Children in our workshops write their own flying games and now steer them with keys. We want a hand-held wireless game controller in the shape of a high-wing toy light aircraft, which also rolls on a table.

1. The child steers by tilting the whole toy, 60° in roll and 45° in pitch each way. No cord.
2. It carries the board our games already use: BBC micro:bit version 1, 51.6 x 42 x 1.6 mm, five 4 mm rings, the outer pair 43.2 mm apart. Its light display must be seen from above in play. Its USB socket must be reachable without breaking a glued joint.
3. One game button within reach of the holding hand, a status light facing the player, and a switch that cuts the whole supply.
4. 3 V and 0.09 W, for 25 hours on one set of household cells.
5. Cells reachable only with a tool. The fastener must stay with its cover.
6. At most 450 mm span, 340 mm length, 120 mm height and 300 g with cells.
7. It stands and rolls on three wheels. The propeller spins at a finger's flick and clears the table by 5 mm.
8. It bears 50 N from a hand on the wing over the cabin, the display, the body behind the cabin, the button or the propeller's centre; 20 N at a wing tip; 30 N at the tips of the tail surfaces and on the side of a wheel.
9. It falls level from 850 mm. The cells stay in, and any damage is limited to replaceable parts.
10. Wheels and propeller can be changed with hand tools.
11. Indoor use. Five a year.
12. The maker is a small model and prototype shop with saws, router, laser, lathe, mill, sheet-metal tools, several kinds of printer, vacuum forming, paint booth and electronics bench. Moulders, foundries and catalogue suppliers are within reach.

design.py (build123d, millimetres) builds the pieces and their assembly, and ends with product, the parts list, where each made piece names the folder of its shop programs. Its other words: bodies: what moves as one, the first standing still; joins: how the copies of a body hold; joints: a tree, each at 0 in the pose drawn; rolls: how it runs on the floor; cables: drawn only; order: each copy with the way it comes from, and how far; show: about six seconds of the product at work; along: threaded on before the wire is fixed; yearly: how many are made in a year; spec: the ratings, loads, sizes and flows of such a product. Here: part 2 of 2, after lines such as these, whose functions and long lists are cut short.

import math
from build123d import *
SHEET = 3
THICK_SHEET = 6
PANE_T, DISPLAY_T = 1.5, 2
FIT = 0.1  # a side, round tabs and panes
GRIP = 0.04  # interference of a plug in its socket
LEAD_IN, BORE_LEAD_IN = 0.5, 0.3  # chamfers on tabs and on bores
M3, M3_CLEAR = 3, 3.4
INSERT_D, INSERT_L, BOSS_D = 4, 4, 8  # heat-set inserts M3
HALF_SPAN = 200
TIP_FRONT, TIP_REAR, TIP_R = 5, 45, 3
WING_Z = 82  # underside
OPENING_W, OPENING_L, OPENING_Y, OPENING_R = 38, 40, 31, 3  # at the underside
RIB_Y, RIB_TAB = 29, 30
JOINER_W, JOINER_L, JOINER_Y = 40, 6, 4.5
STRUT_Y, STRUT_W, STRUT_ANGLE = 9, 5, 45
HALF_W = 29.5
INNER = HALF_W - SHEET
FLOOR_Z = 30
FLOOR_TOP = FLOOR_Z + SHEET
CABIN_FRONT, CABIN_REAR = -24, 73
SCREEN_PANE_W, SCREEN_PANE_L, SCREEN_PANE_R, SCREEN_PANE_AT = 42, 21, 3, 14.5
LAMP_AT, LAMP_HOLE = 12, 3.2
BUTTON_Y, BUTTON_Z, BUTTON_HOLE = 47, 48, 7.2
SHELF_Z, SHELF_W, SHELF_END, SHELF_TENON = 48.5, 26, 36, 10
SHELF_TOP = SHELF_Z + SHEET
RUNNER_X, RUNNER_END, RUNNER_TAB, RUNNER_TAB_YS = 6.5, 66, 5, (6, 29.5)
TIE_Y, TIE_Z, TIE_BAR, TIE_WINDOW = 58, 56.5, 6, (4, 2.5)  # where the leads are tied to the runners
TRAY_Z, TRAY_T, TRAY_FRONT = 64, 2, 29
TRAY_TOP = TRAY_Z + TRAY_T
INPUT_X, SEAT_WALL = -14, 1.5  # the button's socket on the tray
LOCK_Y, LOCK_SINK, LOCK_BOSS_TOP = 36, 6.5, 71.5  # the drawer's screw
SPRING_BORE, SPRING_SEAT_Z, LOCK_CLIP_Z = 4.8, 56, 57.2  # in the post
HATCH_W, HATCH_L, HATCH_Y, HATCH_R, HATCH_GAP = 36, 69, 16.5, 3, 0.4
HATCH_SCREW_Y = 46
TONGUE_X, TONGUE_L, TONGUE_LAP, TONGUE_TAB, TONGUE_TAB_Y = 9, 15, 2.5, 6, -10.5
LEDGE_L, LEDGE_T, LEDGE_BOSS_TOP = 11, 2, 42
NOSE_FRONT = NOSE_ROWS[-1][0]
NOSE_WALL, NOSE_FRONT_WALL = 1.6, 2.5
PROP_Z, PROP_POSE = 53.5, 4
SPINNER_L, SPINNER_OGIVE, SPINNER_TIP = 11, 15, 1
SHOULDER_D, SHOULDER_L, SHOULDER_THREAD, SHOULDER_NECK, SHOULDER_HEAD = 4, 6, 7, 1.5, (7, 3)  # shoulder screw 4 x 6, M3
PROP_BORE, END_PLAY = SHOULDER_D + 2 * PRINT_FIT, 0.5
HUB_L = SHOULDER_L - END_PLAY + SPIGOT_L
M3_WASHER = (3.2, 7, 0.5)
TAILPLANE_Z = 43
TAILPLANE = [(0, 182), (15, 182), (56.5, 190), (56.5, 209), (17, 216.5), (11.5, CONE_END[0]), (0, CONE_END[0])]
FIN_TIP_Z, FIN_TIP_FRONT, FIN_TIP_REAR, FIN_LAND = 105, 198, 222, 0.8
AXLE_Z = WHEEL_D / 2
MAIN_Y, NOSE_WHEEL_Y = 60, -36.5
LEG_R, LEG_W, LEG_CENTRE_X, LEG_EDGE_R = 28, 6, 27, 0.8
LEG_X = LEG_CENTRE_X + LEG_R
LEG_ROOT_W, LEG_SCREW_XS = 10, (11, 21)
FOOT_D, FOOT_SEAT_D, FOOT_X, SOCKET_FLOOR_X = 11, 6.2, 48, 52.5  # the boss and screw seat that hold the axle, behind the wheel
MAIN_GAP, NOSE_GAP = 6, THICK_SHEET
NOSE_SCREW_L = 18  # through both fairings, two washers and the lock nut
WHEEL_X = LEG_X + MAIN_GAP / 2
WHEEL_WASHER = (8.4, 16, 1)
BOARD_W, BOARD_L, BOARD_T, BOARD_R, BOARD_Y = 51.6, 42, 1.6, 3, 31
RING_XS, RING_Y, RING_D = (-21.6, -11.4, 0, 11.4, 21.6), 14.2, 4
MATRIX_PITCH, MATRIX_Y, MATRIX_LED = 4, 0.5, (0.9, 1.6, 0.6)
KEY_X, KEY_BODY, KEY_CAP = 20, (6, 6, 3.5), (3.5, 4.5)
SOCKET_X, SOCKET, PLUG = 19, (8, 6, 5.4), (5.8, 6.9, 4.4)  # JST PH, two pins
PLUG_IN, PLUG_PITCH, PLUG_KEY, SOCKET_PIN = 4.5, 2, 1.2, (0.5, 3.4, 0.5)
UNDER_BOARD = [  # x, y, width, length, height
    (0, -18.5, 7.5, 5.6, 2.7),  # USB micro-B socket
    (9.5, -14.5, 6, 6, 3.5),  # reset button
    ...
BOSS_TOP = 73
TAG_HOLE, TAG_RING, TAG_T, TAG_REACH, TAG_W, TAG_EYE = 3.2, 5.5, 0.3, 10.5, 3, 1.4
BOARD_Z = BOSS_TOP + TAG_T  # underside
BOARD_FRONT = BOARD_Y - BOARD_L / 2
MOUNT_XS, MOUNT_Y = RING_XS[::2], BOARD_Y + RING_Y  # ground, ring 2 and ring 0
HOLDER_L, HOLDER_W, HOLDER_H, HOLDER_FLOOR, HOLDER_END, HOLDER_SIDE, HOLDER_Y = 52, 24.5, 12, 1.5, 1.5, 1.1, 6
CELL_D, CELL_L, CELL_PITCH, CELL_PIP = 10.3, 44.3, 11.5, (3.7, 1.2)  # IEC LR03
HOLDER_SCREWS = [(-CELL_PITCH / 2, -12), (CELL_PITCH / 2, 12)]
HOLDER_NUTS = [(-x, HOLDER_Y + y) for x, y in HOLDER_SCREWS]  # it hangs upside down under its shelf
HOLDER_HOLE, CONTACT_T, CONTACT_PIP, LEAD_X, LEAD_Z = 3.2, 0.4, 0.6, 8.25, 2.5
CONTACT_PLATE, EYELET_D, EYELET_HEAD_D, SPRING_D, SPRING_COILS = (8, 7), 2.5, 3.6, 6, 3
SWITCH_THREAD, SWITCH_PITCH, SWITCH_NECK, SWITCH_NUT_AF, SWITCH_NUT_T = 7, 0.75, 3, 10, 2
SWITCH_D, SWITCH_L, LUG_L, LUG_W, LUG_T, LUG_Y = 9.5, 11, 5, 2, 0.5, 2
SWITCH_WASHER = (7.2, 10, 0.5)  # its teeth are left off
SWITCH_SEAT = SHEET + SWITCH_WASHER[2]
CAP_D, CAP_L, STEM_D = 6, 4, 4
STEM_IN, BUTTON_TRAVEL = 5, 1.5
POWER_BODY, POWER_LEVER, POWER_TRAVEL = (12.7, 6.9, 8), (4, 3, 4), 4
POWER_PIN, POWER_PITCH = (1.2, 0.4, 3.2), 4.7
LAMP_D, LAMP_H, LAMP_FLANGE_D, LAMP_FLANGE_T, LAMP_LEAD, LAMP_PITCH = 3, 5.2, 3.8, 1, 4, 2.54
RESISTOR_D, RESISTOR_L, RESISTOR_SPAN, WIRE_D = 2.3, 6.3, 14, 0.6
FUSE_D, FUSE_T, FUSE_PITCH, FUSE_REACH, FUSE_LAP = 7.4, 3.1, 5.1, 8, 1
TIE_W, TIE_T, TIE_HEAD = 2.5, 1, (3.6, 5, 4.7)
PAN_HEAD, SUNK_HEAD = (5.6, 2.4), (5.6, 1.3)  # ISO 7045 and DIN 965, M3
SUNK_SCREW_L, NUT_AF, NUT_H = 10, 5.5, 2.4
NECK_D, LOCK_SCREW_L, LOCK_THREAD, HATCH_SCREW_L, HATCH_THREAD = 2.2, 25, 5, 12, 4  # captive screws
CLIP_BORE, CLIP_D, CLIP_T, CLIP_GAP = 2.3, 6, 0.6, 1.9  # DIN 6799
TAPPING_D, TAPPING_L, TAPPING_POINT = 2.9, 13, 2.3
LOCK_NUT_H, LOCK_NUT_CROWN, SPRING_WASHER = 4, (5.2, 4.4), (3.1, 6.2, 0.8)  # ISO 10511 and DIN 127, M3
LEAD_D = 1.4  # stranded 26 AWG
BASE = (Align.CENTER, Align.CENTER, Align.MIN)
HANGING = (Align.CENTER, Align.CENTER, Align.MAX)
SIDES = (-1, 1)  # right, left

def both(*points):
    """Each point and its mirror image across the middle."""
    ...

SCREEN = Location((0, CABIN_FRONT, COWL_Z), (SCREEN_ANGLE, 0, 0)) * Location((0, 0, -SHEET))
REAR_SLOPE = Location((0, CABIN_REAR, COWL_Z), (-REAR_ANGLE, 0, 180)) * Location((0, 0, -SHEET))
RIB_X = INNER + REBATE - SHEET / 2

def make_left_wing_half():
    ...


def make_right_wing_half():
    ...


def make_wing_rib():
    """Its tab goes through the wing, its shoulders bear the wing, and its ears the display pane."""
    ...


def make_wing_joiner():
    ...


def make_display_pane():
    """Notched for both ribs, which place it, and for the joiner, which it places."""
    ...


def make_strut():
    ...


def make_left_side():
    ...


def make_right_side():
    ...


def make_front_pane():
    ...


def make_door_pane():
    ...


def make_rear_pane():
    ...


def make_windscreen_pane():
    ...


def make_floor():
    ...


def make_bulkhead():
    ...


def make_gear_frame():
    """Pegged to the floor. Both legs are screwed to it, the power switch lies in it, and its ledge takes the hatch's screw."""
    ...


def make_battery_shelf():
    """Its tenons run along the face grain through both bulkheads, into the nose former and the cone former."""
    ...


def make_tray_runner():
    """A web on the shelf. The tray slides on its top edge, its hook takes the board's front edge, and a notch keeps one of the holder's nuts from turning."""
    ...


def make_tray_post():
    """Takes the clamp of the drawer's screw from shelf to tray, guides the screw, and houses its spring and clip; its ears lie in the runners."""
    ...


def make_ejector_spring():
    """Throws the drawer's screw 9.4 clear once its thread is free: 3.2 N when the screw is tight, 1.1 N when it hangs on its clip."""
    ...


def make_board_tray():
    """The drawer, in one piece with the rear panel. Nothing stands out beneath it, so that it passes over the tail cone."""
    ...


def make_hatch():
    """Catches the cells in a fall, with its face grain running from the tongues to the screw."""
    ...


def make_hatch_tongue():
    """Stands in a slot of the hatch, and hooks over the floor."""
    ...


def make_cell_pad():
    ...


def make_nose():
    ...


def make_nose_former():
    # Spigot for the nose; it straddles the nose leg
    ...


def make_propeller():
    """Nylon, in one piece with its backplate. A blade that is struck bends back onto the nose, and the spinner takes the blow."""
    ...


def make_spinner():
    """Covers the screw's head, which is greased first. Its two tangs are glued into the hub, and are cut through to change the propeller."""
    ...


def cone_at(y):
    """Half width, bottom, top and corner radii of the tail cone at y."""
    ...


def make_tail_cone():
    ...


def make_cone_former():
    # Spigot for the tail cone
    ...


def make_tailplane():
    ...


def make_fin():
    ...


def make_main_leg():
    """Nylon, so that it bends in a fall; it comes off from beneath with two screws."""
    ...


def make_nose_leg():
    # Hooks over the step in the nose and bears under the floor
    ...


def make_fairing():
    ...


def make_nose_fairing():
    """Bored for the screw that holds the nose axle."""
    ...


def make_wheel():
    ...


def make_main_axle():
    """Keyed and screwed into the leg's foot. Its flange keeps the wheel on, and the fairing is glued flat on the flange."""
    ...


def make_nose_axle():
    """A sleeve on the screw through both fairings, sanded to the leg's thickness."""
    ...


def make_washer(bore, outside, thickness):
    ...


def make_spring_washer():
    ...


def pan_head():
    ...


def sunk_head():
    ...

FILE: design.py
def make_sunk_screw():
    with BuildPart() as screw:
        add(sunk_head())
        with Locations((0, 0, -SUNK_HEAD[1])):
            Cylinder(M3 / 2, SUNK_SCREW_L - SUNK_HEAD[1], align=HANGING)
    return screw.part


def make_captive_screw(head, length, thread):
    """Its shank is necked between head and thread, and slides in an E-clip."""
    with BuildPart() as screw:
        with Locations((0, 0, -length)):
            Cylinder(M3 / 2, thread, align=BASE)
            chamfer(screw.edges().sort_by(Axis.Z)[0], BORE_LEAD_IN)
            Cylinder(NECK_D / 2, length + head.bounding_box().min.Z, align=BASE)
        add(head)
    return screw.part


def make_tapping_screw():
    with BuildPart() as screw:
        add(pan_head())
        Cylinder(TAPPING_D / 2, TAPPING_L - TAPPING_POINT, align=HANGING)
        with Locations((0, 0, -TAPPING_L)):
            Cone(0.3, TAPPING_D / 2, TAPPING_POINT, align=BASE)
    return screw.part


def make_nose_screw():
    with BuildPart() as screw:
        add(pan_head())
        Cylinder(M3 / 2, NOSE_SCREW_L, align=HANGING)
    return screw.part


def make_shoulder_screw():
    d, h = SHOULDER_HEAD
    with BuildPart() as screw:
        with Locations((0, 0, SHOULDER_L)):
            Cylinder(d / 2, h, align=BASE)
        with Locations((0, 0, -SHOULDER_NECK)):
            Cylinder(M3 / 2, SHOULDER_THREAD - SHOULDER_NECK, align=HANGING)
        Cylinder(SHOULDER_D / 2, SHOULDER_L, align=BASE)
        Cylinder(NECK_D / 2, SHOULDER_NECK, align=HANGING)
        ends = screw.edges().filter_by(GeomType.CIRCLE).sort_by(Axis.Z)
        chamfer([ends[0], ends[-1]], BORE_LEAD_IN)
        with BuildSketch(Plane.XY.offset(SHOULDER_L + h)):
            RegularPolygon(1, 6, major_radius=False)
        extrude(amount=-h / 2, mode=Mode.SUBTRACT)
    return screw.part


def make_clip():
    """An E-clip, open toward -y."""
    with BuildPart() as clip:
        add(make_washer(CLIP_BORE, CLIP_D, CLIP_T))
        with BuildSketch():
            Polygon((-CLIP_GAP / 2, 0), (-CLIP_GAP / 2, -1), (-CLIP_GAP, -CLIP_D), (CLIP_GAP, -CLIP_D), (CLIP_GAP / 2, -1), (CLIP_GAP / 2, 0), align=None)
        extrude(amount=CLIP_T, mode=Mode.SUBTRACT)
    return clip.part


def make_insert():
    with BuildPart() as insert:
        Cylinder(INSERT_D / 2, INSERT_L, align=HANGING)
        Hole(M3 / 2)
    return insert.part


def make_hexagon(across, height, thread):
    """A nut, with its corners turned off."""
    with BuildPart() as hexagon:
        Cylinder(0.59 * across, height, align=BASE)
        chamfer(hexagon.edges().filter_by(GeomType.CIRCLE), 0.08 * across)
        with BuildSketch():
            RegularPolygon(across / 2, 6, major_radius=False)
            Circle(thread / 2, mode=Mode.SUBTRACT)
        extrude(amount=height, mode=Mode.INTERSECT)
    return hexagon.part


def make_lock_nut():
    with BuildPart() as nut:
        add(make_hexagon(NUT_AF, NUT_H, M3))
        with Locations((0, 0, NUT_H)):
            Cone(LOCK_NUT_CROWN[0] / 2, LOCK_NUT_CROWN[1] / 2, LOCK_NUT_H - NUT_H, align=BASE)
        Hole(M3 / 2)
    return nut.part


def socket_width(pins):
    return SOCKET[0] + (pins - 2) * PLUG_PITCH


def plug_width(pins):
    return PLUG[0] + (pins - 2) * PLUG_PITCH


def socket(pins):
    """Its mouth lies on y = 0, with a slot beneath for the plug's key."""
    with BuildPart() as body:
        Box(socket_width(pins), *SOCKET[1:], align=(Align.CENTER, Align.MIN, Align.CENTER))
        Box(plug_width(pins) - GRIP, 2 * PLUG_IN, PLUG[2], mode=Mode.SUBTRACT)
        Box(PLUG_KEY + 2 * FIT, 2 * PLUG_IN, SOCKET[2], align=HANGING, mode=Mode.SUBTRACT)
    return body.part


def make_button_socket():
    with BuildPart() as body:
        add(socket(3))
        with Locations([(k * PLUG_PITCH, SOCKET[1]) for k in (-1, 0, 1)]):
            Box(*SOCKET_PIN, align=(Align.CENTER, Align.MIN, Align.CENTER))
    return body.part


def make_controller_board():
    with BuildPart() as board:
        with BuildSketch():
            RectangleRounded(BOARD_W, BOARD_L, BOARD_R)
            with Locations([(x, RING_Y) for x in RING_XS]):
                Circle(RING_D / 2, mode=Mode.SUBTRACT)
        extrude(amount=BOARD_T)
        with Locations(both((KEY_X, MATRIX_Y, BOARD_T))):
            Box(*KEY_BODY, align=BASE)
            Cylinder(KEY_CAP[0] / 2, KEY_CAP[1], align=BASE)
        for x, y, *size in UNDER_BOARD:
            with Locations((x, y)):
                Box(*size, align=HANGING)
        with Locations((SOCKET_X, -BOARD_L / 2, -SOCKET[2] / 2)):  # battery socket
            add(socket(2))
    return board.part


def make_matrix_led():
    with BuildPart() as led:
        Box(*MATRIX_LED, align=BASE)
    return led.part


def make_plug(pins):
    with BuildPart() as plug:
        Box(plug_width(pins), *PLUG[1:], align=(Align.CENTER, Align.MAX, Align.CENTER))
        Box(PLUG_KEY, PLUG[1], SOCKET[2] / 2, align=(Align.CENTER, Align.MAX, Align.MAX))
    return plug.part


def make_solder_tag():
    with BuildPart() as tag:
        with BuildSketch():
            Circle(TAG_RING / 2)
            SlotCenterPoint((TAG_REACH / 2, 0), (TAG_REACH, 0), TAG_W)
            Circle(TAG_HOLE / 2, mode=Mode.SUBTRACT)
            with Locations((TAG_REACH, 0)):
                Circle(TAG_EYE / 2, mode=Mode.SUBTRACT)
        extrude(amount=TAG_T)
    return tag.part


def make_resistor():
    with BuildPart() as resistor:
        Cylinder(RESISTOR_D / 2, RESISTOR_L, rotation=(0, 90, 0))
        fillet(resistor.edges().filter_by(GeomType.CIRCLE), 0.6)
        Cylinder(WIRE_D / 2, RESISTOR_SPAN, rotation=(0, 90, 0))
    return resistor.part


def make_fuse():
    """A disc on z, with both leads along y."""
    with BuildPart() as fuse:
        Cylinder(FUSE_D / 2, FUSE_T)
        fillet(fuse.edges().filter_by(GeomType.CIRCLE), 1)
        with Locations(both((FUSE_PITCH / 2, FUSE_REACH / 2))):
            Cylinder(WIRE_D / 2, FUSE_REACH, rotation=(90, 0, 0))
    return fuse.part


def make_cable_tie():
    """Drawn tight round the bar between a runner's two windows and the two leads beside it."""
    with BuildPart() as tie:
        with BuildSketch(mode=Mode.PRIVATE) as bundle:
            side = [(-SHEET / 2, TIE_BAR / 2), (SHEET / 2, TIE_BAR / 2), (SHEET / 2 + LEAD_D, LEAD_D)]
            Polygon(*[(x, -y) for x, y in side], *reversed(side), align=None)
        with BuildSketch():
            offset(bundle.sketch, amount=TIE_T)
            add(bundle.sketch, mode=Mode.SUBTRACT)
        extrude(amount=TIE_W / 2, both=True)
        with Locations((-SHEET / 2, 0)):
            Box(*TIE_HEAD, align=(Align.MAX, Align.CENTER, Align.CENTER))
    return tie.part


def make_indicator_led():
    with BuildPart() as led:
        Cylinder(LAMP_D / 2, LAMP_H - LAMP_D / 2, align=BASE)
        with Locations((0, 0, LAMP_H - LAMP_D / 2)):
            Sphere(LAMP_D / 2)
        Cylinder(LAMP_FLANGE_D / 2, LAMP_FLANGE_T, align=BASE)
        with Locations(both((LAMP_PITCH / 2, 0))):
            Box(0.5, 0.5, LAMP_LEAD, align=HANGING)
    return led.part


def make_switch_body():
    """The wall's outer face lies at z = 0."""
    with BuildPart() as body:
        with Locations((0, 0, -SWITCH_SEAT)):
            Cylinder(SWITCH_THREAD / 2, SWITCH_SEAT + SWITCH_NECK, align=BASE)
            Cylinder(SWITCH_D / 2, SWITCH_L, align=HANGING)
        with Locations(both((LUG_Y, 0, -SWITCH_SEAT - SWITCH_L))):
            Box(LUG_T, LUG_W, LUG_L, align=HANGING)
        with Locations((0, 0, SWITCH_NECK)):
            Hole(STEM_D / 2 + FIT / 2, STEM_IN + BUTTON_TRAVEL)
    return body.part


def make_switch_plunger():
    with BuildPart() as plunger:
        with Locations((0, 0, SWITCH_NECK + BUTTON_TRAVEL)):
            Cylinder(CAP_D / 2, CAP_L, align=BASE)
            fillet(plunger.edges().sort_by(Axis.Z)[-1], 1)
            Cylinder(STEM_D / 2, STEM_IN + BUTTON_TRAVEL, align=HANGING)
    return plunger.part


def make_power_switch_body():
    length, across, height = POWER_BODY
    with BuildPart() as body:
        Box(length, across, height, align=BASE)
        with Locations((0, 0, height)):
            Box(POWER_LEVER[0] + POWER_TRAVEL + 2 * FIT, POWER_LEVER[1] + 2 * FIT, 2, mode=Mode.SUBTRACT)
        with GridLocations(POWER_PITCH, 0, 3, 1):
            Box(*POWER_PIN, align=HANGING)
    return body.part


def make_power_switch_lever():
    length, across, height = POWER_LEVER
    with BuildPart() as lever:
        with Locations((-POWER_TRAVEL / 2, 0, POWER_BODY[2] + height)):
            Box(length, across, height + 0.95, align=HANGING)
    return lever.part


HOLDER_ROOM = HOLDER_L - 2 * HOLDER_END
CELL_AXIS = HOLDER_FLOOR + CELL_D / 2
CELL_PLUS = HOLDER_ROOM / 2 - CONTACT_T - CONTACT_PIP


def on_cell(way, y, facing):
    """In the holder, on the axis of the cell whose plus end points that way."""
    return Location(Plane((way * CELL_PITCH / 2, way * y, CELL_AXIS), x_dir=(1, 0, 0), z_dir=(0, way * facing, 0)))


CONTACT_PLACES = [on_cell(way, end * HOLDER_ROOM / 2, -end) for way in (-1, 1) for end in (-1, 1)]


def make_battery_holder():
    with BuildPart() as holder:
        Box(HOLDER_W, HOLDER_L, HOLDER_H, align=BASE)
        fillet(holder.edges().filter_by(Axis.Z), 1)
        with Locations((0, 0, HOLDER_FLOOR)):
            Box(HOLDER_W - 2 * HOLDER_SIDE, HOLDER_ROOM, HOLDER_H, align=BASE, mode=Mode.SUBTRACT)
        with Locations((0, 0, HOLDER_H)):  # room for fingers
            Box(2 * HOLDER_W, HOLDER_L / 2, HOLDER_H, mode=Mode.SUBTRACT)
        with Locations([(x, y, HOLDER_FLOOR) for x, y in HOLDER_SCREWS]):
            CounterSinkHole(HOLDER_HOLE / 2, SUNK_HEAD[0] / 2, counter_sink_angle=90)
        with Locations((0, 0, HOLDER_FLOOR)):
            Box(CELL_PITCH - CELL_D, HOLDER_ROOM, 3, align=BASE)
        with Locations(both((LEAD_X, HOLDER_L / 2, LEAD_Z))):
            Cylinder(LEAD_D / 2 + 2 * FIT, 2 * HOLDER_END, rotation=(90, 0, 0), mode=Mode.SUBTRACT)
        with Locations(CONTACT_PLACES):
            Cylinder(EYELET_D / 2, HOLDER_END, align=HANGING, mode=Mode.SUBTRACT)
            with Locations((0, 0, -HOLDER_END)):
                Cylinder(EYELET_HEAD_D / 2, CONTACT_T, align=BASE, mode=Mode.SUBTRACT)
    return holder.part


def make_holder_contacts():
    """For each cell a plate with a pip, and one with a conical spring, 5.2 long when free and 3 as fitted. A strip joins the two front plates."""
    fitted = HOLDER_ROOM / 2 + CELL_PLUS - CELL_L - CONTACT_T - WIRE_D / 2
    coil = Helix(pitch=fitted / SPRING_COILS, height=fitted, radius=SPRING_D / 2, cone_angle=-15, center=(0, 0, CONTACT_T))
    with BuildPart() as spring:
        with BuildSketch(Plane(coil @ 0, z_dir=coil % 0)):
            Circle(WIRE_D / 2)
        sweep(path=coil, is_frenet=True)
    with BuildPart() as contacts:
        with Locations(CONTACT_PLACES):
            Box(*CONTACT_PLATE, CONTACT_T, align=BASE)
            Cylinder(EYELET_D / 2, HOLDER_END, align=HANGING)
            with Locations((0, 0, -HOLDER_END)):  # the eyelet's rolled head
                Cylinder(EYELET_HEAD_D / 2, CONTACT_T, align=BASE)
        with Locations([on_cell(way, HOLDER_ROOM / 2, -1) for way in (-1, 1)]):
            Cylinder(CELL_PIP[0] / 2, CONTACT_T + CONTACT_PIP, align=BASE)
        with Locations([on_cell(way, -HOLDER_ROOM / 2, 1) for way in (-1, 1)]):
            add(spring.part)
        with Locations((0, (CONTACT_T - HOLDER_ROOM) / 2, CELL_AXIS)):
            Box(CELL_PITCH, CONTACT_T, CONTACT_PLATE[1] / 2)
    return contacts.part


def make_cell():
    with BuildPart() as cell:
        Cylinder(CELL_D / 2, CELL_L - CELL_PIP[1], align=BASE)
        chamfer(cell.edges().filter_by(GeomType.CIRCLE), 0.4)
        Cylinder(CELL_PIP[0] / 2, CELL_L, align=BASE)
    return cell.part


# ---------------------------------------------------------------- Places


def flat(z, y=0, x=0):
    return Location((x, y, z))


def upside_down(z, y=0, x=0):
    return Location((x, y, z), (0, 180, 0))


def lengthwise(x, y=0, z=0):
    """A side profile, with its thickness from x toward the left."""
    return Location(Plane((x, y, z), x_dir=(0, 1, 0), z_dir=(1, 0, 0)))


def outward(side, x, y, z):
    """A round piece whose axis points away from the middle."""
    return Location(Plane((side * x, y, z), x_dir=(0, side, 0), z_dir=(side, 0, 0)))


def crosswise(y, side=1):
    """A cross profile about the station y, turned over for the right side."""
    return Location(Plane((0, y + side * SHEET / 2, 0), x_dir=(side, 0, 0), z_dir=(0, -side, 0)))


def on_shaft(y, way=-1):
    return Location(Plane((0, y, PROP_Z), x_dir=(1, 0, 0), z_dir=(0, way, 0)))


LAMP = REAR_SLOPE * flat(-LAMP_FLANGE_T, LAMP_AT)
HOLDER = upside_down(SHELF_Z, HOLDER_Y)
BUTTON = outward(-1, HALF_W, BUTTON_Y, BUTTON_Z)
POWER = Location(Plane((0, MAIN_Y, FLOOR_TOP + POWER_BODY[2]), x_dir=(0, -1, 0), z_dir=(0, 0, -1)))
SHOULDER_Y = NOSE_FRONT - M3_WASHER[2]
PROPELLER = on_shaft(SHOULDER_Y - END_PLAY / 2) * Rotation(0, 0, PROP_POSE)
WHEELS = [(0, NOSE_WHEEL_Y), (-WHEEL_X, MAIN_Y), (WHEEL_X, MAIN_Y)]
LEG_SCREWS = both(*[(x, MAIN_Y) for x in LEG_SCREW_XS])
FAIRING_XS = (-LEG_X - MAIN_GAP - SHEET, LEG_X + MAIN_GAP)
NOSE_FAIRING_XS = (-NOSE_GAP / 2 - SHEET, NOSE_GAP / 2)
NOSE_WASHER_X = NOSE_GAP / 2 + SHEET
NOSE_SCREW_X = NOSE_WASHER_X + M3_WASHER[2]
WASHER_OFFSETS = (-SHEET / 2 - FIT - WHEEL_WASHER[2], SHEET / 2 + FIT)
BATTERY_SOCKET = flat(BOARD_Z - SOCKET[2] / 2, BOARD_FRONT, SOCKET_X)
BUTTON_SOCKET = upside_down(TRAY_TOP + SOCKET[2] / 2, TRAY_FRONT, INPUT_X)
TAG_EYES = [(x, MOUNT_Y + TAG_REACH, BOSS_TOP) for x in MOUNT_XS]
RESISTOR_AT = (MOUNT_XS[-1] + TAG_W / 2 - RESISTOR_SPAN / 2, MOUNT_Y + TAG_REACH, BOSS_TOP - WIRE_D / 2)
BOARD_SCREW_Z = BOARD_Z + BOARD_T + (SUNK_HEAD[0] - RING_D) / 2  # each cone centres in its ring's hole, and stands clear of the fingers beside it
LUG_X = -HALF_W + SWITCH_SEAT + SWITCH_L + LUG_L  # their tips
POWER_PIN_Z = FLOOR_TOP + POWER_BODY[2] + POWER_PIN[2] - WIRE_D / 2
FUSE = Location((FUSE_LAP - FUSE_REACH, MAIN_Y - POWER_PITCH - (POWER_PIN[0] + WIRE_D + FUSE_PITCH) / 2, POWER_PIN_Z), (0, 0, -90))
LOCK_WASHER_Z = SHELF_Z - M3_WASHER[2]
INSERT_SEATS = [
    flat(LEDGE_BOSS_TOP, HATCH_SCREW_Y), *[upside_down(FLOOR_Z + LEG_W, y, x) for x, y in LEG_SCREWS],
    flat(LOCK_BOSS_TOP, LOCK_Y), *[flat(BOSS_TOP, MOUNT_Y, x) for x in MOUNT_XS],
]


if __name__ == "__main__":
    wing_rib, strut = make_wing_rib(), make_strut()
    front_pane, door_pane, rear_pane = make_front_pane(), make_door_pane(), make_rear_pane()
    bulkhead, tray_runner, hatch_tongue = make_bulkhead(), make_tray_runner(), make_hatch_tongue()
    main_leg, main_axle, wheel, fairing, nose_fairing = make_main_leg(), make_main_axle(), make_wheel(), make_fairing(), make_nose_fairing()
    wheel_washer, plain_washer, clip, insert = make_washer(*WHEEL_WASHER), make_washer(*M3_WASHER), make_clip(), make_insert()
    sunk_screw, tapping_screw, lock_nut, cable_tie = make_sunk_screw(), make_tapping_screw(), make_lock_nut(), make_cable_tie()
    matrix_led, solder_tag, cell = make_matrix_led(), make_solder_tag(), make_cell()
    pane_places = [lengthwise(-HALF_W), lengthwise(HALF_W - PANE_T)]

    assembly = Compound(children=[
        flat(FLOOR_Z) * make_floor(),  # Floor-1
        lengthwise(-HALF_W) * make_right_side(),  # Right side-1
        lengthwise(INNER) * make_left_side(),  # Left side-1
        *[place * front_pane for place in pane_places],  # Front pane
        *[place * door_pane for place in pane_places],  # Door pane
        *[place * rear_pane for place in pane_places],  # Rear pane
        SCREEN * flat(SHEET - PANE_T, SCREEN_PANE_AT) * make_windscreen_pane(),  # Windscreen pane-1
        *[crosswise(y) * bulkhead for y in (CABIN_FRONT + SHEET / 2, CABIN_REAR - SHEET / 2)],  # Bulkhead
        Location() * make_gear_frame(),  # Gear frame-1
        crosswise(CABIN_FRONT - SHEET / 2) * make_nose_former(),  # Nose former-1
        crosswise(CABIN_REAR + SHEET / 2) * make_cone_former(),  # Cone former-1
        flat(SHELF_Z) * make_battery_shelf(),  # Battery shelf-1
        Location() * make_board_tray(),  # Board tray-1
        *[lengthwise(side * RUNNER_X - SHEET / 2) * tray_runner for side in SIDES],  # Tray runner
        flat(0, LOCK_Y) * make_tray_post(),  # Tray post-1
        upside_down(LOCK_WASHER_Z - SPRING_WASHER[2], LOCK_Y) * make_captive_screw(pan_head(), LOCK_SCREW_L, LOCK_THREAD),  # Tray screw-1
        flat(LOCK_WASHER_Z - SPRING_WASHER[2], LOCK_Y) * make_spring_washer(),  # Spring washer-1
        *[place * plain_washer for place in (flat(LOCK_WASHER_Z, LOCK_Y), on_shaft(NOSE_FRONT), *[outward(side, NOSE_WASHER_X, NOSE_WHEEL_Y, AXLE_Z) for side in SIDES])],  # Plain washer
        flat(SHELF_Z, LOCK_Y) * make_ejector_spring(),  # Ejector spring-1
        flat(FLOOR_Z) * make_hatch(),  # Hatch-1
        *[lengthwise(side * TONGUE_X - SHEET / 2, z=FLOOR_TOP) * hatch_tongue for side in SIDES],  # Hatch tongue
        flat(FLOOR_TOP, HOLDER_Y) * make_cell_pad(),  # Cell pad-1
        upside_down(FLOOR_Z, HATCH_SCREW_Y) * make_captive_screw(sunk_head(), HATCH_SCREW_L, HATCH_THREAD),  # Hatch screw-1
        *[place * clip for place in (flat(FLOOR_TOP, HATCH_SCREW_Y), flat(LOCK_CLIP_Z, LOCK_Y))],  # E-clip
        *[seat * insert for seat in INSERT_SEATS],  # Insert
        *[flat(SHELF_TOP, y, x) * lock_nut for x, y in HOLDER_NUTS],  # Lock nut
        flat(WING_Z) * make_right_wing_half(),  # Right wing half-1
        flat(WING_Z) * make_left_wing_half(),  # Left wing half-1
        *[lengthwise(side * RIB_X - SHEET / 2, RIB_Y, WING_Z) * wing_rib for side in SIDES],  # Wing rib
        flat(WING_Z - SHEET, JOINER_Y) * make_wing_joiner(),  # Wing joiner-1
        flat(WING_Z - DISPLAY_T) * make_display_pane(),  # Display pane-1
        *[crosswise(STRUT_Y, side) * strut for side in SIDES],  # Strut
        Location() * make_nose(),  # Nose-1
        on_shaft(NOSE_FRONT + NOSE_FRONT_WALL, 1) * lock_nut,  # Lock nut-3
        on_shaft(SHOULDER_Y) * make_shoulder_screw(),  # Propeller screw-1
        PROPELLER * make_propeller(),  # Propeller-1
        PROPELLER * flat(HUB_L) * make_spinner(),  # Spinner-1
        Location() * make_tail_cone(),  # Tail cone-1
        flat(TAILPLANE_Z) * make_tailplane(),  # Tailplane-1
        lengthwise(-SHEET / 2) * make_fin(),  # Fin-1
        *[flat(0, MAIN_Y) * Rotation(0, 0, turn) * main_leg for turn in (180, 0)],  # Main leg
        *[upside_down(FLOOR_Z, y, x) * sunk_screw for x, y in LEG_SCREWS],  # Leg screw
        lengthwise(-THICK_SHEET / 2) * make_nose_leg(),  # Nose leg-1
        *[outward(side, SOCKET_FLOOR_X, MAIN_Y, AXLE_Z) * main_axle for side in SIDES],  # Main axle
        *[outward(-side, -FOOT_X, MAIN_Y, AXLE_Z) * tapping_screw for side in SIDES],  # Axle screw
        lengthwise(0, NOSE_WHEEL_Y, AXLE_Z) * make_nose_axle(),  # Nose axle-1
        *[lengthwise(x - SHEET / 2, y, AXLE_Z) * wheel for x, y in WHEELS],  # Wheel
        *[lengthwise(x, NOSE_WHEEL_Y, AXLE_Z) * wheel_washer for x in WASHER_OFFSETS],  # Wheel washer
        *[lengthwise(x, MAIN_Y, AXLE_Z) * fairing for x in FAIRING_XS],  # Fairing
        *[lengthwise(x, NOSE_WHEEL_Y, AXLE_Z) * nose_fairing for x in NOSE_FAIRING_XS],  # Nose fairing
        outward(1, NOSE_SCREW_X, NOSE_WHEEL_Y, AXLE_Z) * make_nose_screw(),  # Nose screw-1
        outward(-1, NOSE_SCREW_X, NOSE_WHEEL_Y, AXLE_Z) * lock_nut,  # Lock nut-4
        flat(BOARD_Z, BOARD_Y) * make_controller_board(),  # Controller board-1
        *[flat(BOARD_Z + BOARD_T, BOARD_Y + MATRIX_Y) * place * matrix_led for place in GridLocations(MATRIX_PITCH, MATRIX_PITCH, 5, 5)],  # Matrix LED
        *[flat(BOSS_TOP, MOUNT_Y, x) * Rotation(0, 0, 90) * solder_tag for x in MOUNT_XS],  # Solder tag
        *[flat(BOARD_SCREW_Z, MOUNT_Y, x) * sunk_screw for x in MOUNT_XS],  # Board screw
        BATTERY_SOCKET * flat(0, PLUG_IN) * make_plug(2),  # Battery plug-1
        BUTTON_SOCKET * make_button_socket(),  # Button socket-1
        BUTTON_SOCKET * flat(0, PLUG_IN) * make_plug(3),  # Button plug-1
        Location(RESISTOR_AT) * make_resistor(),  # Resistor-1
        LAMP * make_indicator_led(),  # Indicator LED-1
        BUTTON * make_switch_body(),  # Switch body-1
        BUTTON * make_switch_plunger(),  # Switch plunger-1
        BUTTON * Rotation(0, 0, 30) * make_hexagon(SWITCH_NUT_AF, SWITCH_NUT_T, SWITCH_THREAD),  # Switch nut-1
        BUTTON * flat(-SWITCH_SEAT) * make_washer(*SWITCH_WASHER),  # Switch washer-1
        POWER * make_power_switch_body(),  # Power switch body-1
        POWER * make_power_switch_lever(),  # Power switch lever-1
        FUSE * make_fuse(),  # Fuse-1
        *[Location((side * RUNNER_X, TIE_Y, TIE_Z), (90, turn, 0)) * cable_tie for side, turn in zip(SIDES, (180, 0))],  # Cable tie
        HOLDER * make_battery_holder(),  # Battery holder-1
        HOLDER * make_holder_contacts(),  # Holder contacts-1
        *[HOLDER * on_cell(way, CELL_PLUS - CELL_L, 1) * cell for way in SIDES],  # Cell
        *[HOLDER * flat(HOLDER_FLOOR, y, x) * sunk_screw for x, y in HOLDER_SCREWS],  # Holder screw
    ])


# ---------------------------------------------------------------- Product

RED, WHITE, BLACK, BARE, FROSTED = "#e01e14 paint", "white paint", "black paint", "plywood", "#b4bdbb plastic"
WHITE_NYLON, BLACK_NYLON = "white plastic", "black plastic"


def made(name, material, finish):
    return {name: {"folder": name.lower().replace(" ", "_"), "material": material, "finish": finish}}


def tapped(d, pitch, start, end, male=False):
    return [{"male": male, "d": d, "pitch": pitch, "from": [0, 0, start], "to": [0, 0, end]}]


def screw_of(name, length, thread, grams):
    return {"bought": name, "material": "steel", "finish": "zinc steel", "grams": grams, "threads": tapped(M3, 0.5, thread - length, -length, male=True)}

def plug_of(pins):
    return {"bought": f"JST PH plug, {pins} pins, keyed, 2 A", "material": "PA6", "finish": "white plastic", "grams": 0.1 * pins}


MICROBIT = "BBC micro:bit v1 controller board, 3 V 0.1 W, with Bluetooth radio, accelerometer, compass and 5 x 5 LED matrix"
PUSH_SWITCH = "momentary push button switch 7 mm, normally open, 1 A, yellow cap"
SLIDE_SWITCH = "slide switch SPDT, 12.7 x 6.9, 4 mm travel, lever 4"
SUNK_SCREW = screw_of(f"DIN 965 countersunk screw M3 x {SUNK_SCREW_L}, cross recess", SUNK_SCREW_L, SUNK_SCREW_L - SUNK_HEAD[1], 0.55)
CELL_HOLDER = "open battery holder for 2 AAA cells, 3 V 1.1 Ah, with leads and two countersunk holes"

pieces = {
    **made("Right wing half", "plywood", WHITE),
    **made("Left wing half", "plywood", WHITE),
    **made("Wing rib", "plywood", WHITE),
    **made("Wing joiner", "plywood", BLACK),
    **made("Display pane", "acrylic", "clear"),
    **made("Strut", "plywood", WHITE),
    **made("Right side", "plywood", RED),
    **made("Left side", "plywood", RED),
    **made("Front pane", "acrylic", FROSTED),
    **made("Door pane", "acrylic", FROSTED),
    **made("Rear pane", "acrylic", FROSTED),
    **made("Windscreen pane", "acrylic", FROSTED),
    **made("Floor", "plywood", RED),
    **made("Bulkhead", "plywood", RED),
    **made("Gear frame", "PA12", WHITE_NYLON),
    **made("Nose former", "plywood", BARE),
    **made("Cone former", "plywood", BARE),
    **made("Battery shelf", "plywood", BARE),
    **made("Board tray", "PA12", RED),
    **made("Tray runner", "plywood", BLACK),
    **made("Tray post", "PA12", WHITE_NYLON),
    **made("Ejector spring", "spring steel", "spring steel"),
    **made("Hatch", "plywood", RED),
    **made("Hatch tongue", "plywood", BARE),
    **made("Cell pad", "foam", "black foam"),
    **made("Nose", "PA12", RED),
    **made("Propeller", "PA12", WHITE_NYLON),
    **made("Spinner", "PA12", WHITE_NYLON),
    **made("Tail cone", "PA12", WHITE),
    **made("Tailplane", "plywood", RED),
    **made("Fin", "plywood", RED),
    **made("Main leg", "PA12", WHITE_NYLON),
    **made("Nose leg", "plywood", BLACK),
    **made("Main axle", "PA12", BLACK_NYLON),
    **made("Nose axle", "PA12", BLACK_NYLON),
    **made("Wheel", "plywood", BLACK),
    **made("Fairing", "plywood", RED),
    **made("Nose fairing", "plywood", RED),
    "Controller board": {"bought": MICROBIT, "material": "FR4", "finish": "#22282e plastic", "grams": 8},
    "Matrix LED": {"bought": MICROBIT, "material": "epoxy", "finish": "#e6e2d6 plastic", "grams": 0.002},
    "Battery plug": plug_of(2),
    "Button plug": plug_of(3),
    "Button socket": {"bought": "JST PH socket, 3 pins, keyed, 2 A", "material": "PA6", "finish": "white plastic", "grams": 0.2},
    "Indicator LED": {"bought": "LED 3", "finish": "#ffe9a0 plastic"},
    "Resistor": {"bought": "resistor 220 ohm 0.25 W, axial", "material": "ceramic", "finish": "#c8b48c paint", "grams": 0.2},
    "Solder tag": {"bought": "solder tag M3, straight", "material": "brass, tinned", "finish": "tinned", "grams": 0.1},
    "Switch body": {"bought": PUSH_SWITCH, "material": "brass, nickel plated", "finish": "nickel", "grams": 2.5, "threads": tapped(SWITCH_THREAD, SWITCH_PITCH, -SWITCH_SEAT, SWITCH_NECK, male=True)},
    "Switch plunger": {"bought": PUSH_SWITCH, "material": "ABS", "finish": "#d2c828 plastic", "grams": 0.2},
    "Switch nut": {"bought": "thin panel nut M7x0.75, hexagon 10, 2 thick, brass", "material": "brass", "finish": "nickel", "grams": 0.8, "threads": tapped(SWITCH_THREAD, SWITCH_PITCH, 0, SWITCH_NUT_T)},
    "Switch washer": {"bought": "toothed lock washer 7.2 x 10 x 0.5, for panel switches", "material": "spring steel", "finish": "zinc steel", "grams": 0.1},
    "Power switch body": {"bought": SLIDE_SWITCH, "material": "zinc steel", "finish": "zinc steel", "grams": 1.54},
    "Power switch lever": {"bought": SLIDE_SWITCH, "material": "pom", "finish": "black plastic", "grams": 0.3},
    "Fuse": {"bought": "resettable PTC fuse, radial, holds 0.25 A, trips at 0.5 A, 60 V", "material": "epoxy", "finish": "#d8a830 paint", "grams": 0.3},
    "Cable tie": {"bought": "cable tie 2.5 x 100, nylon, 80 N", "material": "pa66", "finish": "white plastic", "grams": 0.1, "flexible": True},
    "Battery holder": {"bought": CELL_HOLDER, "material": "PP", "finish": "black plastic", "grams": 4.4},
    "Holder contacts": {"bought": CELL_HOLDER, "material": "spring steel, nickel plated", "finish": "nickel", "grams": 0.7, "flexible": True},
    "Cell": {"bought": "CELL AAA", "grams": 11.5},
    "Board screw": SUNK_SCREW,
    "Holder screw": SUNK_SCREW,
    "Leg screw": SUNK_SCREW,
    "Hatch screw": screw_of(f"captive countersunk screw M3 x {HATCH_SCREW_L}, neck {NECK_D}, thread {HATCH_THREAD} long, cross recess", HATCH_SCREW_L, HATCH_THREAD, 0.5),
    "Tray screw": screw_of(f"captive pan head screw M3 x {LOCK_SCREW_L}, neck {NECK_D}, thread {LOCK_THREAD} long, cross recess", LOCK_SCREW_L, LOCK_THREAD, 1.25),
    "Axle screw": {"bought": f"TAPPING {TAPPING_D}x{TAPPING_L}"},
    "Nose screw": screw_of(f"pan head screw M3 x {NOSE_SCREW_L}, cross recess", NOSE_SCREW_L, NOSE_SCREW_L, 1.2),
    "Propeller screw": {"bought": "shoulder screw 4 x 6, M3, 12.9", "material": "alloy steel 12.9", "finish": "blackened steel", "grams": 1.7,
                        "threads": tapped(M3, 0.5, -SHOULDER_NECK, -SHOULDER_THREAD, male=True)},
    "Insert": {"bought": f"INSERT M3x{INSERT_L}"},
    "E-clip": {"bought": f"DIN6799 {CLIP_BORE}"},
    "Spring washer": {"bought": "spring lock washer M3, DIN 127 B, 3.1 x 6.2 x 0.8", "material": "spring steel", "finish": "zinc steel", "grams": 0.11},
    "Plain washer": {"bought": "ISO7089 M3"},
    "Lock nut": {"bought": "ISO10511 M3"},
    "Wheel washer": {"bought": "plastic washer M8, 8.4 x 16 x 1, thin, nylon", "material": "pa66", "finish": "black plastic", "grams": 0.166},
}

UP, DOWN, FORE, AFT, LEFT, RIGHT = [0, 0, 1], [0, 0, -1], [0, -1, 0], [0, 1, 0], [1, 0, 0], [-1, 0, 0]


def copies(name, count):
    return [f"{name}-{k + 1}" for k in range(count)]


def glued(base, *others):
    return [[other, base, "glue"] for other in others]


def put(names, way=None, travel=30):
    return {"put": [names] if isinstance(names, str) else names, **({"from": list(way), "travel": travel} if way else {})}


def group(name, *steps):
    return {"group": name, "steps": list(steps)}


def at(place, *point):
    return list((place * Location(point)).position)


def normal(place):
    return list(Plane(place).z_dir)


def wire(colour, *points):
    return {"d": LEAD_D, "finish": f"{colour} pvc", "through": [["frame", list(point), list(way)] for point, way in points]}


FRAME_INSERTS, TRAY_INSERTS = copies("Insert", 9)[:5], copies("Insert", 9)[5:]

# Wood is glued to wood with PVA; metal, acrylic and nylon with epoxy. Hatch, drawer, board, holder, button, main legs, all axles and the propeller are only screwed.
joins = [
    *glued("Floor-1", "Bulkhead-1", "Bulkhead-2", "Gear frame-1", "Right side-1", "Left side-1"),
    *glued("Bulkhead-1", "Battery shelf-1", "Nose former-1", "Nose leg-1"),
    *glued("Bulkhead-2", "Battery shelf-1", "Cone former-1", "Gear frame-1"),
    *[join for runner in copies("Tray runner", 2) for join in glued(runner, "Battery shelf-1", "Bulkhead-1", "Tray post-1")],
    *[join for k, hand in ((1, "Right"), (2, "Left")) for join in glued(
        f"{hand} side-1", "Bulkhead-1", "Bulkhead-2", "Gear frame-1", "Nose-1", "Tail cone-1", f"{hand} wing half-1",
        *[f"{name}-{k}" for name in ("Front pane", "Door pane", "Rear pane", "Strut", "Wing rib")])],
    *[join for k, hand in ((1, "Right"), (2, "Left")) for join in glued(f"{hand} wing half-1", f"Wing rib-{k}", f"Strut-{k}", "Wing joiner-1", "Display pane-1")],
    *glued("Right wing half-1", "Left wing half-1"),
    *glued("Board tray-1", "Indicator LED-1", "Button socket-1"),
    *glued("Hatch-1", *copies("Hatch tongue", 2), "Cell pad-1"),
    *glued("Nose-1", "Floor-1", "Nose former-1", "Nose leg-1", "Windscreen pane-1", "Lock nut-3"),
    *glued("Propeller-1", "Spinner-1"),
    *glued("Tail cone-1", "Floor-1", "Cone former-1", "Tailplane-1", "Fin-1"),
    *glued("Nose leg-1", "Floor-1", "Nose fairing-1", "Nose fairing-2"),
    *glued("Main axle-1", "Fairing-1"),
    *glued("Main axle-2", "Fairing-2"),
    *[[insert, "Gear frame-1", "press"] for insert in FRAME_INSERTS],
    *[[insert, "Board tray-1", "press"] for insert in TRAY_INSERTS],
    ["E-clip-1", "Hatch screw-1", "snap"],
    ["Resistor-1", "Solder tag-3", "solder"],
    ["Fuse-1", "Power switch body-1", "solder"],
    *[[f"Cable tie-{k}", f"Tray runner-{k}", "tie"] for k in (1, 2)],
    *[[led, "Controller board-1", "solder"] for led in copies("Matrix LED", 25)],
    ["Battery plug-1", "Controller board-1", "press"],  # a plug's own contacts and friction lock hold it, and it pulls out by hand
    ["Button plug-1", "Button socket-1", "press"],
    ["Holder contacts-1", "Battery holder-1", "stake"],
]

UP_SLOPE = list(Plane(REAR_SLOPE).y_dir)
LOCK = ["Tray screw-1", "Spring washer-1", "Plain washer-1"]
LOCK_THROW = LOCK_WASHER_Z - SPRING_WASHER[2] + LOCK_SCREW_L - LOCK_THREAD - LOCK_CLIP_Z - CLIP_T  # the screw's tip then stands 1.2 under the tray

order = [
    put("Floor-1"),
    group("gear frame",
          put("Gear frame-1"), put(FRAME_INSERTS[0], UP), put(FRAME_INSERTS[1:], DOWN),
          put(["Power switch body-1", "Power switch lever-1"], DOWN), put("Fuse-1", UP)),
    put("@gear frame", UP),
    group("tray lock", put("Tray screw-1"), put("Spring washer-1", UP), put("Plain washer-1", UP), put("Ejector spring-1", UP)),
    group("core",
          put("Battery shelf-1"), put(copies("Tray runner", 2), UP), put("Tray post-1", UP),
          put("@tray lock", DOWN), put("E-clip-2", AFT, 45),
          put("Lock nut-1", LEFT), put("Lock nut-2", RIGHT),
          put(["Battery holder-1", "Holder contacts-1"], DOWN), put(copies("Holder screw", 2), DOWN),
          put("Bulkhead-1", FORE), put("Nose former-1", FORE),
          put("Bulkhead-2", AFT), put("Cone former-1", AFT)),
    put("@core", UP, 50),
    group("right wall",
          put("Right side-1"), put(["Front pane-1", "Door pane-1", "Rear pane-1"], RIGHT),
          put("Switch washer-1", LEFT), put(["Switch body-1", "Switch plunger-1"], LEFT), put("Switch nut-1", RIGHT)),
    put("@right wall", RIGHT, 60),
    {"put": copies("Cable tie", 2), "in_place": "tied"},  # once the leads are soldered, through the open left side and roof
    group("left wall", put("Left side-1"), put(["Front pane-2", "Door pane-2", "Rear pane-2"], LEFT)),
    put("@left wall", LEFT, 60),
    group("nose gear",
          put("Nose leg-1"), put("Nose fairing-1", RIGHT), put("Nose axle-1", LEFT),
          put("Wheel washer-1", LEFT), put("Wheel-1", LEFT), put("Wheel washer-2", LEFT), put("Nose fairing-2", LEFT),
          put("Plain washer-3", RIGHT), put("Plain washer-4", LEFT), put("Nose screw-1", LEFT), put("Lock nut-4", RIGHT)),
    group("nose", put("Nose-1"), put("Lock nut-3", AFT, 70), put("Windscreen pane-1", normal(SCREEN)), put("@nose gear", AFT, 50)),
    put("@nose", FORE, 40),
    group("tail", put("Tail cone-1"), put("Tailplane-1", AFT), put("Fin-1", UP)),
    put("@tail", AFT),
    put("Strut-1", RIGHT), put("Strut-2", LEFT),
    group("wing",
          put("Right wing half-1"), put("Left wing half-1", LEFT), put("Display pane-1", DOWN), put(copies("Wing rib", 2), DOWN), put("Wing joiner-1", DOWN)),
    put("@wing", UP),
    *[group(f"main gear {k}", put(f"Main axle-{k}"), put(f"Fairing-{k}", out), put(f"Wheel-{k + 1}", back), put(f"Main leg-{k}", back), put(f"Axle screw-{k}", back))
      for k, out, back in ((1, RIGHT, LEFT), (2, LEFT, RIGHT))],
    put("@main gear 1", DOWN), put("@main gear 2", DOWN), put(copies("Leg screw", 4), DOWN),
    put("Plain washer-2", FORE), put("Propeller-1", FORE), put("Propeller screw-1", FORE), put("Spinner-1", FORE),
    group("resistor", put("Solder tag-3"), put("Resistor-1", DOWN)),
    group("drawer",
          put("Board tray-1"), put(TRAY_INSERTS, UP), put("Button socket-1", UP),
          {"put": ["Indicator LED-1"], "path": [[-LAMP_H * v for v in normal(LAMP)], [0, 0, -20]]},
          put(copies("Solder tag", 2), UP_SLOPE), put("@resistor", UP_SLOPE),
          put(["Controller board-1", *copies("Matrix LED", 25)], UP), put(copies("Board screw", 3), UP),
          put(["Battery plug-1", "Button plug-1"], FORE)),
    {"put": ["@drawer"], "path": [[0, 32, 0], [0, 0, 3], [0, 38, 0], [0, 0, 25]], "aside": {name: [0, 0, -LOCK_THROW] for name in LOCK}},  # its screw is then driven home through the open hatch
    *[{"put": [cell], "path": [[0, 0, -19], [0, 10, 0], [0, 0, -20]]} for cell in copies("Cell", 2)],
    group("hatch", put("Hatch-1"), put(copies("Hatch tongue", 2), UP), put("Cell pad-1", UP), put("Hatch screw-1", DOWN), put("E-clip-1", AFT)),
    {"put": ["@hatch"], "turn": {"at": [0, HATCH_Y - HATCH_L / 2, FLOOR_TOP], "axis": RIGHT, "angle": 12}, "path": [[0, 2 * TONGUE_LAP, 0], [0, 0, -25]]},  # its screw hangs back on its clip, and is driven once the hatch is shut
]

HOLDER_TAIL = (HOLDER_Y + HOLDER_ROOM / 2, SHELF_Z - LEAD_Z)
LOOP_Y, LOOP_R = -2, 7.5
LAMP_JOINT = 3  # along its leads


def to_plug(socket_place, pin_x, way):
    """Up behind the tie on the nearer runner, forward through it, and back in a loop into that pin of the plug. way: 1 for the upper lead, -1 for the lower."""
    x, back, z = at(socket_place, pin_x, PLUG_IN - PLUG[1], 0)
    side, radius = math.copysign(1, x), LOOP_R - way * LEAD_D / 2
    tie_x, tie_z = side * (RUNNER_X + (SHEET + LEAD_D) / 2), TIE_Z + way * LEAD_D / 2
    return [((tie_x + side * 2, TIE_Y + LOOP_R + way * LEAD_D / 2, tie_z - LOOP_R / 2), UP), ((tie_x, TIE_Y + TIE_W / 2, tie_z), FORE), ((tie_x, TIE_Y - TIE_W, tie_z), FORE),
            ((x, BOARD_FRONT, z - 2 * radius), FORE), ((x, LOOP_Y, z - 2 * radius), FORE), ((x, LOOP_Y - radius, z - radius), UP), ((x, LOOP_Y, z), AFT), ((x, back, z), AFT)]


def socket_pin(pin_x):
    return at(BUTTON_SOCKET, pin_x, SOCKET[1] + SOCKET_PIN[1], 0), AFT


# Supply: one rail, 3 V and 30 mA, from two alkaline AAA cells in series. There are no motors, brakes or encoders.
#   Holder plus, red, to the fuse, which sits on the front pin of the slide switch in the belly; its middle pin, red, to pin 1 of the battery plug; holder minus, black, to pin 2.
#   The slide switch cuts the whole supply, and so resets the board. Accelerometer, compass, light sensor, matrix and radio are on the controller board.
#   Ring 2, the game's input, pulled up on the board: tag, green lead, the outer pins of the button's socket and plug, the yellow button, and back, black, to the tag on the ground ring.
#   Ring 0, 4 mA: tag, resistor, yellow lead to the indicator's anode; its cathode, black, to the tag on the ground ring. All this rides on the drawer.
#   The leads to both plugs are tied at the runners' rear ends, and their loops roll aft with the drawer: 92 to 115 are free, and the plugs end 47 to 58 from the ties, where a hand pulls them.
#   Each soldered joint has a shrink sleeve, which isn't drawn
cables = [
    wire("red", ((-LEAD_X, *HOLDER_TAIL), AFT), ((-LEAD_X, HOLDER_Y + HOLDER_L / 2, HOLDER_TAIL[1]), AFT), (at(FUSE, FUSE_PITCH / 2, FUSE_REACH - WIRE_D, 0), (0.7, 1, 0))),
    wire("red", ((POWER_PIN[1] / 2, MAIN_Y, POWER_PIN_Z), LEFT), ((8, 62, 45), (1, 0.5, 0.5)), *to_plug(BATTERY_SOCKET, -PLUG_PITCH / 2, 1)),
    wire("black", ((LEAD_X, *HOLDER_TAIL), AFT), ((LEAD_X, HOLDER_Y + HOLDER_L / 2, HOLDER_TAIL[1]), AFT), ((12, 58, HOLDER_TAIL[1]), AFT), *to_plug(BATTERY_SOCKET, PLUG_PITCH / 2, -1)),
    wire("green", ((LUG_X - 1, BUTTON_Y + LUG_Y, BUTTON_Z), AFT), ((-10.5, 60, 46.5), AFT), *to_plug(BUTTON_SOCKET, -PLUG_PITCH, 1)),
    wire("black", ((LUG_X - 3, BUTTON_Y - LUG_Y, BUTTON_Z - LUG_W / 2), (0, 1, -1)), ((-13, 50, 45), AFT), ((-12.5, 59, 46), AFT), *to_plug(BUTTON_SOCKET, PLUG_PITCH, -1)),
    wire("green", socket_pin(-PLUG_PITCH), ((-8, 50, 69.5), (0.6, 1, 0.1)), (TAG_EYES[1], (1, 0.4, 0.7))),
    wire("black", socket_pin(PLUG_PITCH), ((-16, 48, 69), AFT), (TAG_EYES[0], (-1, 0.6, 0.8))),
    wire("yellow", ((RESISTOR_AT[0] - RESISTOR_SPAN / 2, *RESISTOR_AT[1:]), (-1, 0, -0.2)), (at(LAMP, -LAMP_PITCH / 2, 0, -LAMP_JOINT), (-1, 0.6, -0.3))),
    wire("black", (TAG_EYES[0], (1, 0, -0.6)), ((-11, 56, 70), LEFT), (at(LAMP, LAMP_PITCH / 2, 0, -LAMP_JOINT), (1, 0.4, 0))),
]

# A child's hand leans on the cabin, squeezes the tail cone, and presses panes and button; wing tip, tailplane, fin, wheel and spinner are knocked.
loads = [
    {"on": "Left wing half-1", "newtons": 50, "way": DOWN, "at": [INNER + SHEET / 2, RIB_Y, WING_Z + SHEET]},
    {"on": "Display pane-1", "newtons": 50, "way": DOWN, "at": [0, OPENING_Y, WING_Z]},
    {"on": "Switch body-1", "newtons": 50, "way": LEFT, "at": [-HALF_W - SWITCH_NECK, BUTTON_Y, BUTTON_Z]},
    {"on": "Tail cone-1", "newtons": 50, "way": LEFT, "at": [-cone_at(100)[0], 100, BUTTON_Z]},
    {"on": "Left wing half-1", "newtons": 20, "way": DOWN, "at": [HALF_SPAN, (TIP_FRONT + TIP_REAR) / 2, WING_Z + SHEET]},
    {"on": "Tailplane-1", "newtons": 30, "way": DOWN, "at": [TAILPLANE[2][0], (TAILPLANE[2][1] + TAILPLANE[3][1]) / 2, TAILPLANE_Z + SHEET]},
    {"on": "Fin-1", "newtons": 30, "way": LEFT, "at": [-SHEET / 2, (FIN_TIP_FRONT + FIN_TIP_REAR) / 2, FIN_TIP_Z]},
    {"on": "Fairing-2", "newtons": 30, "way": RIGHT, "at": [LEG_X + MAIN_GAP + SHEET, MAIN_Y + 15, AXLE_Z]},
    {"on": "Spinner-1", "newtons": 50, "way": AFT, "at": at(PROPELLER, 0, 0, HUB_L + SPINNER_L)},
]

product = {
    "name": "Toy airplane game controller",
    "yearly": 5,
    "pieces": pieces,
    "bodies": {
        "frame": ["Floor-1"],
        "propeller": ["Propeller-1", "Spinner-1"],
        "nose wheel": ["Wheel-1"],
        "right wheel": ["Wheel-2"],
        "left wheel": ["Wheel-3"],
        "button": ["Switch plunger-1"],
        "power": ["Power switch lever-1"],
    },
    "joins": joins,
    "joints": [
        {"name": "propeller", "type": "hinge", "on": "frame", "moves": "propeller", "at": [0, SHOULDER_Y - SHOULDER_L / 2, PROP_Z], "axis": AFT},
        *[{"name": name, "type": "hinge", "on": "frame", "moves": name, "at": [x, y, AXLE_Z], "axis": LEFT} for name, (x, y) in zip(("nose wheel", "right wheel", "left wheel"), WHEELS)],
        {"name": "button", "type": "slide", "on": "frame", "moves": "button", "at": [-HALF_W, BUTTON_Y, BUTTON_Z], "axis": LEFT, "range": [0, BUTTON_TRAVEL]},
        {"name": "power", "type": "slide", "on": "frame", "moves": "power", "at": [0, MAIN_Y, FLOOR_TOP], "axis": FORE, "range": [0, POWER_TRAVEL]},
    ],
    "rolls": {"along": FORE, "wheels": [["nose wheel", "Wheel-1"], ["right wheel", "Wheel-2"], ["left wheel", "Wheel-3"]]},
    "cables": cables,
    "order": order,
    "show": [
        {"move": {"power": POWER_TRAVEL}, "seconds": 0.5},
        {"light": True, "move": {"button": BUTTON_TRAVEL}, "seconds": 0.5},
        {"move": {"button": 0}, "seconds": 0.5},
        {"move": {"propeller": 720}, "seconds": 1.5},
        {"move": {"roll": 250, "propeller": 2880}, "seconds": 3},
    ],
    "spec": {"grams": 220, "size": [400, 306, 105], "volts": 3, "watts": 0.09, "run_hours": 25, "use": "toy, held, indoor", "drop_mm": 850, "loads": loads},
}
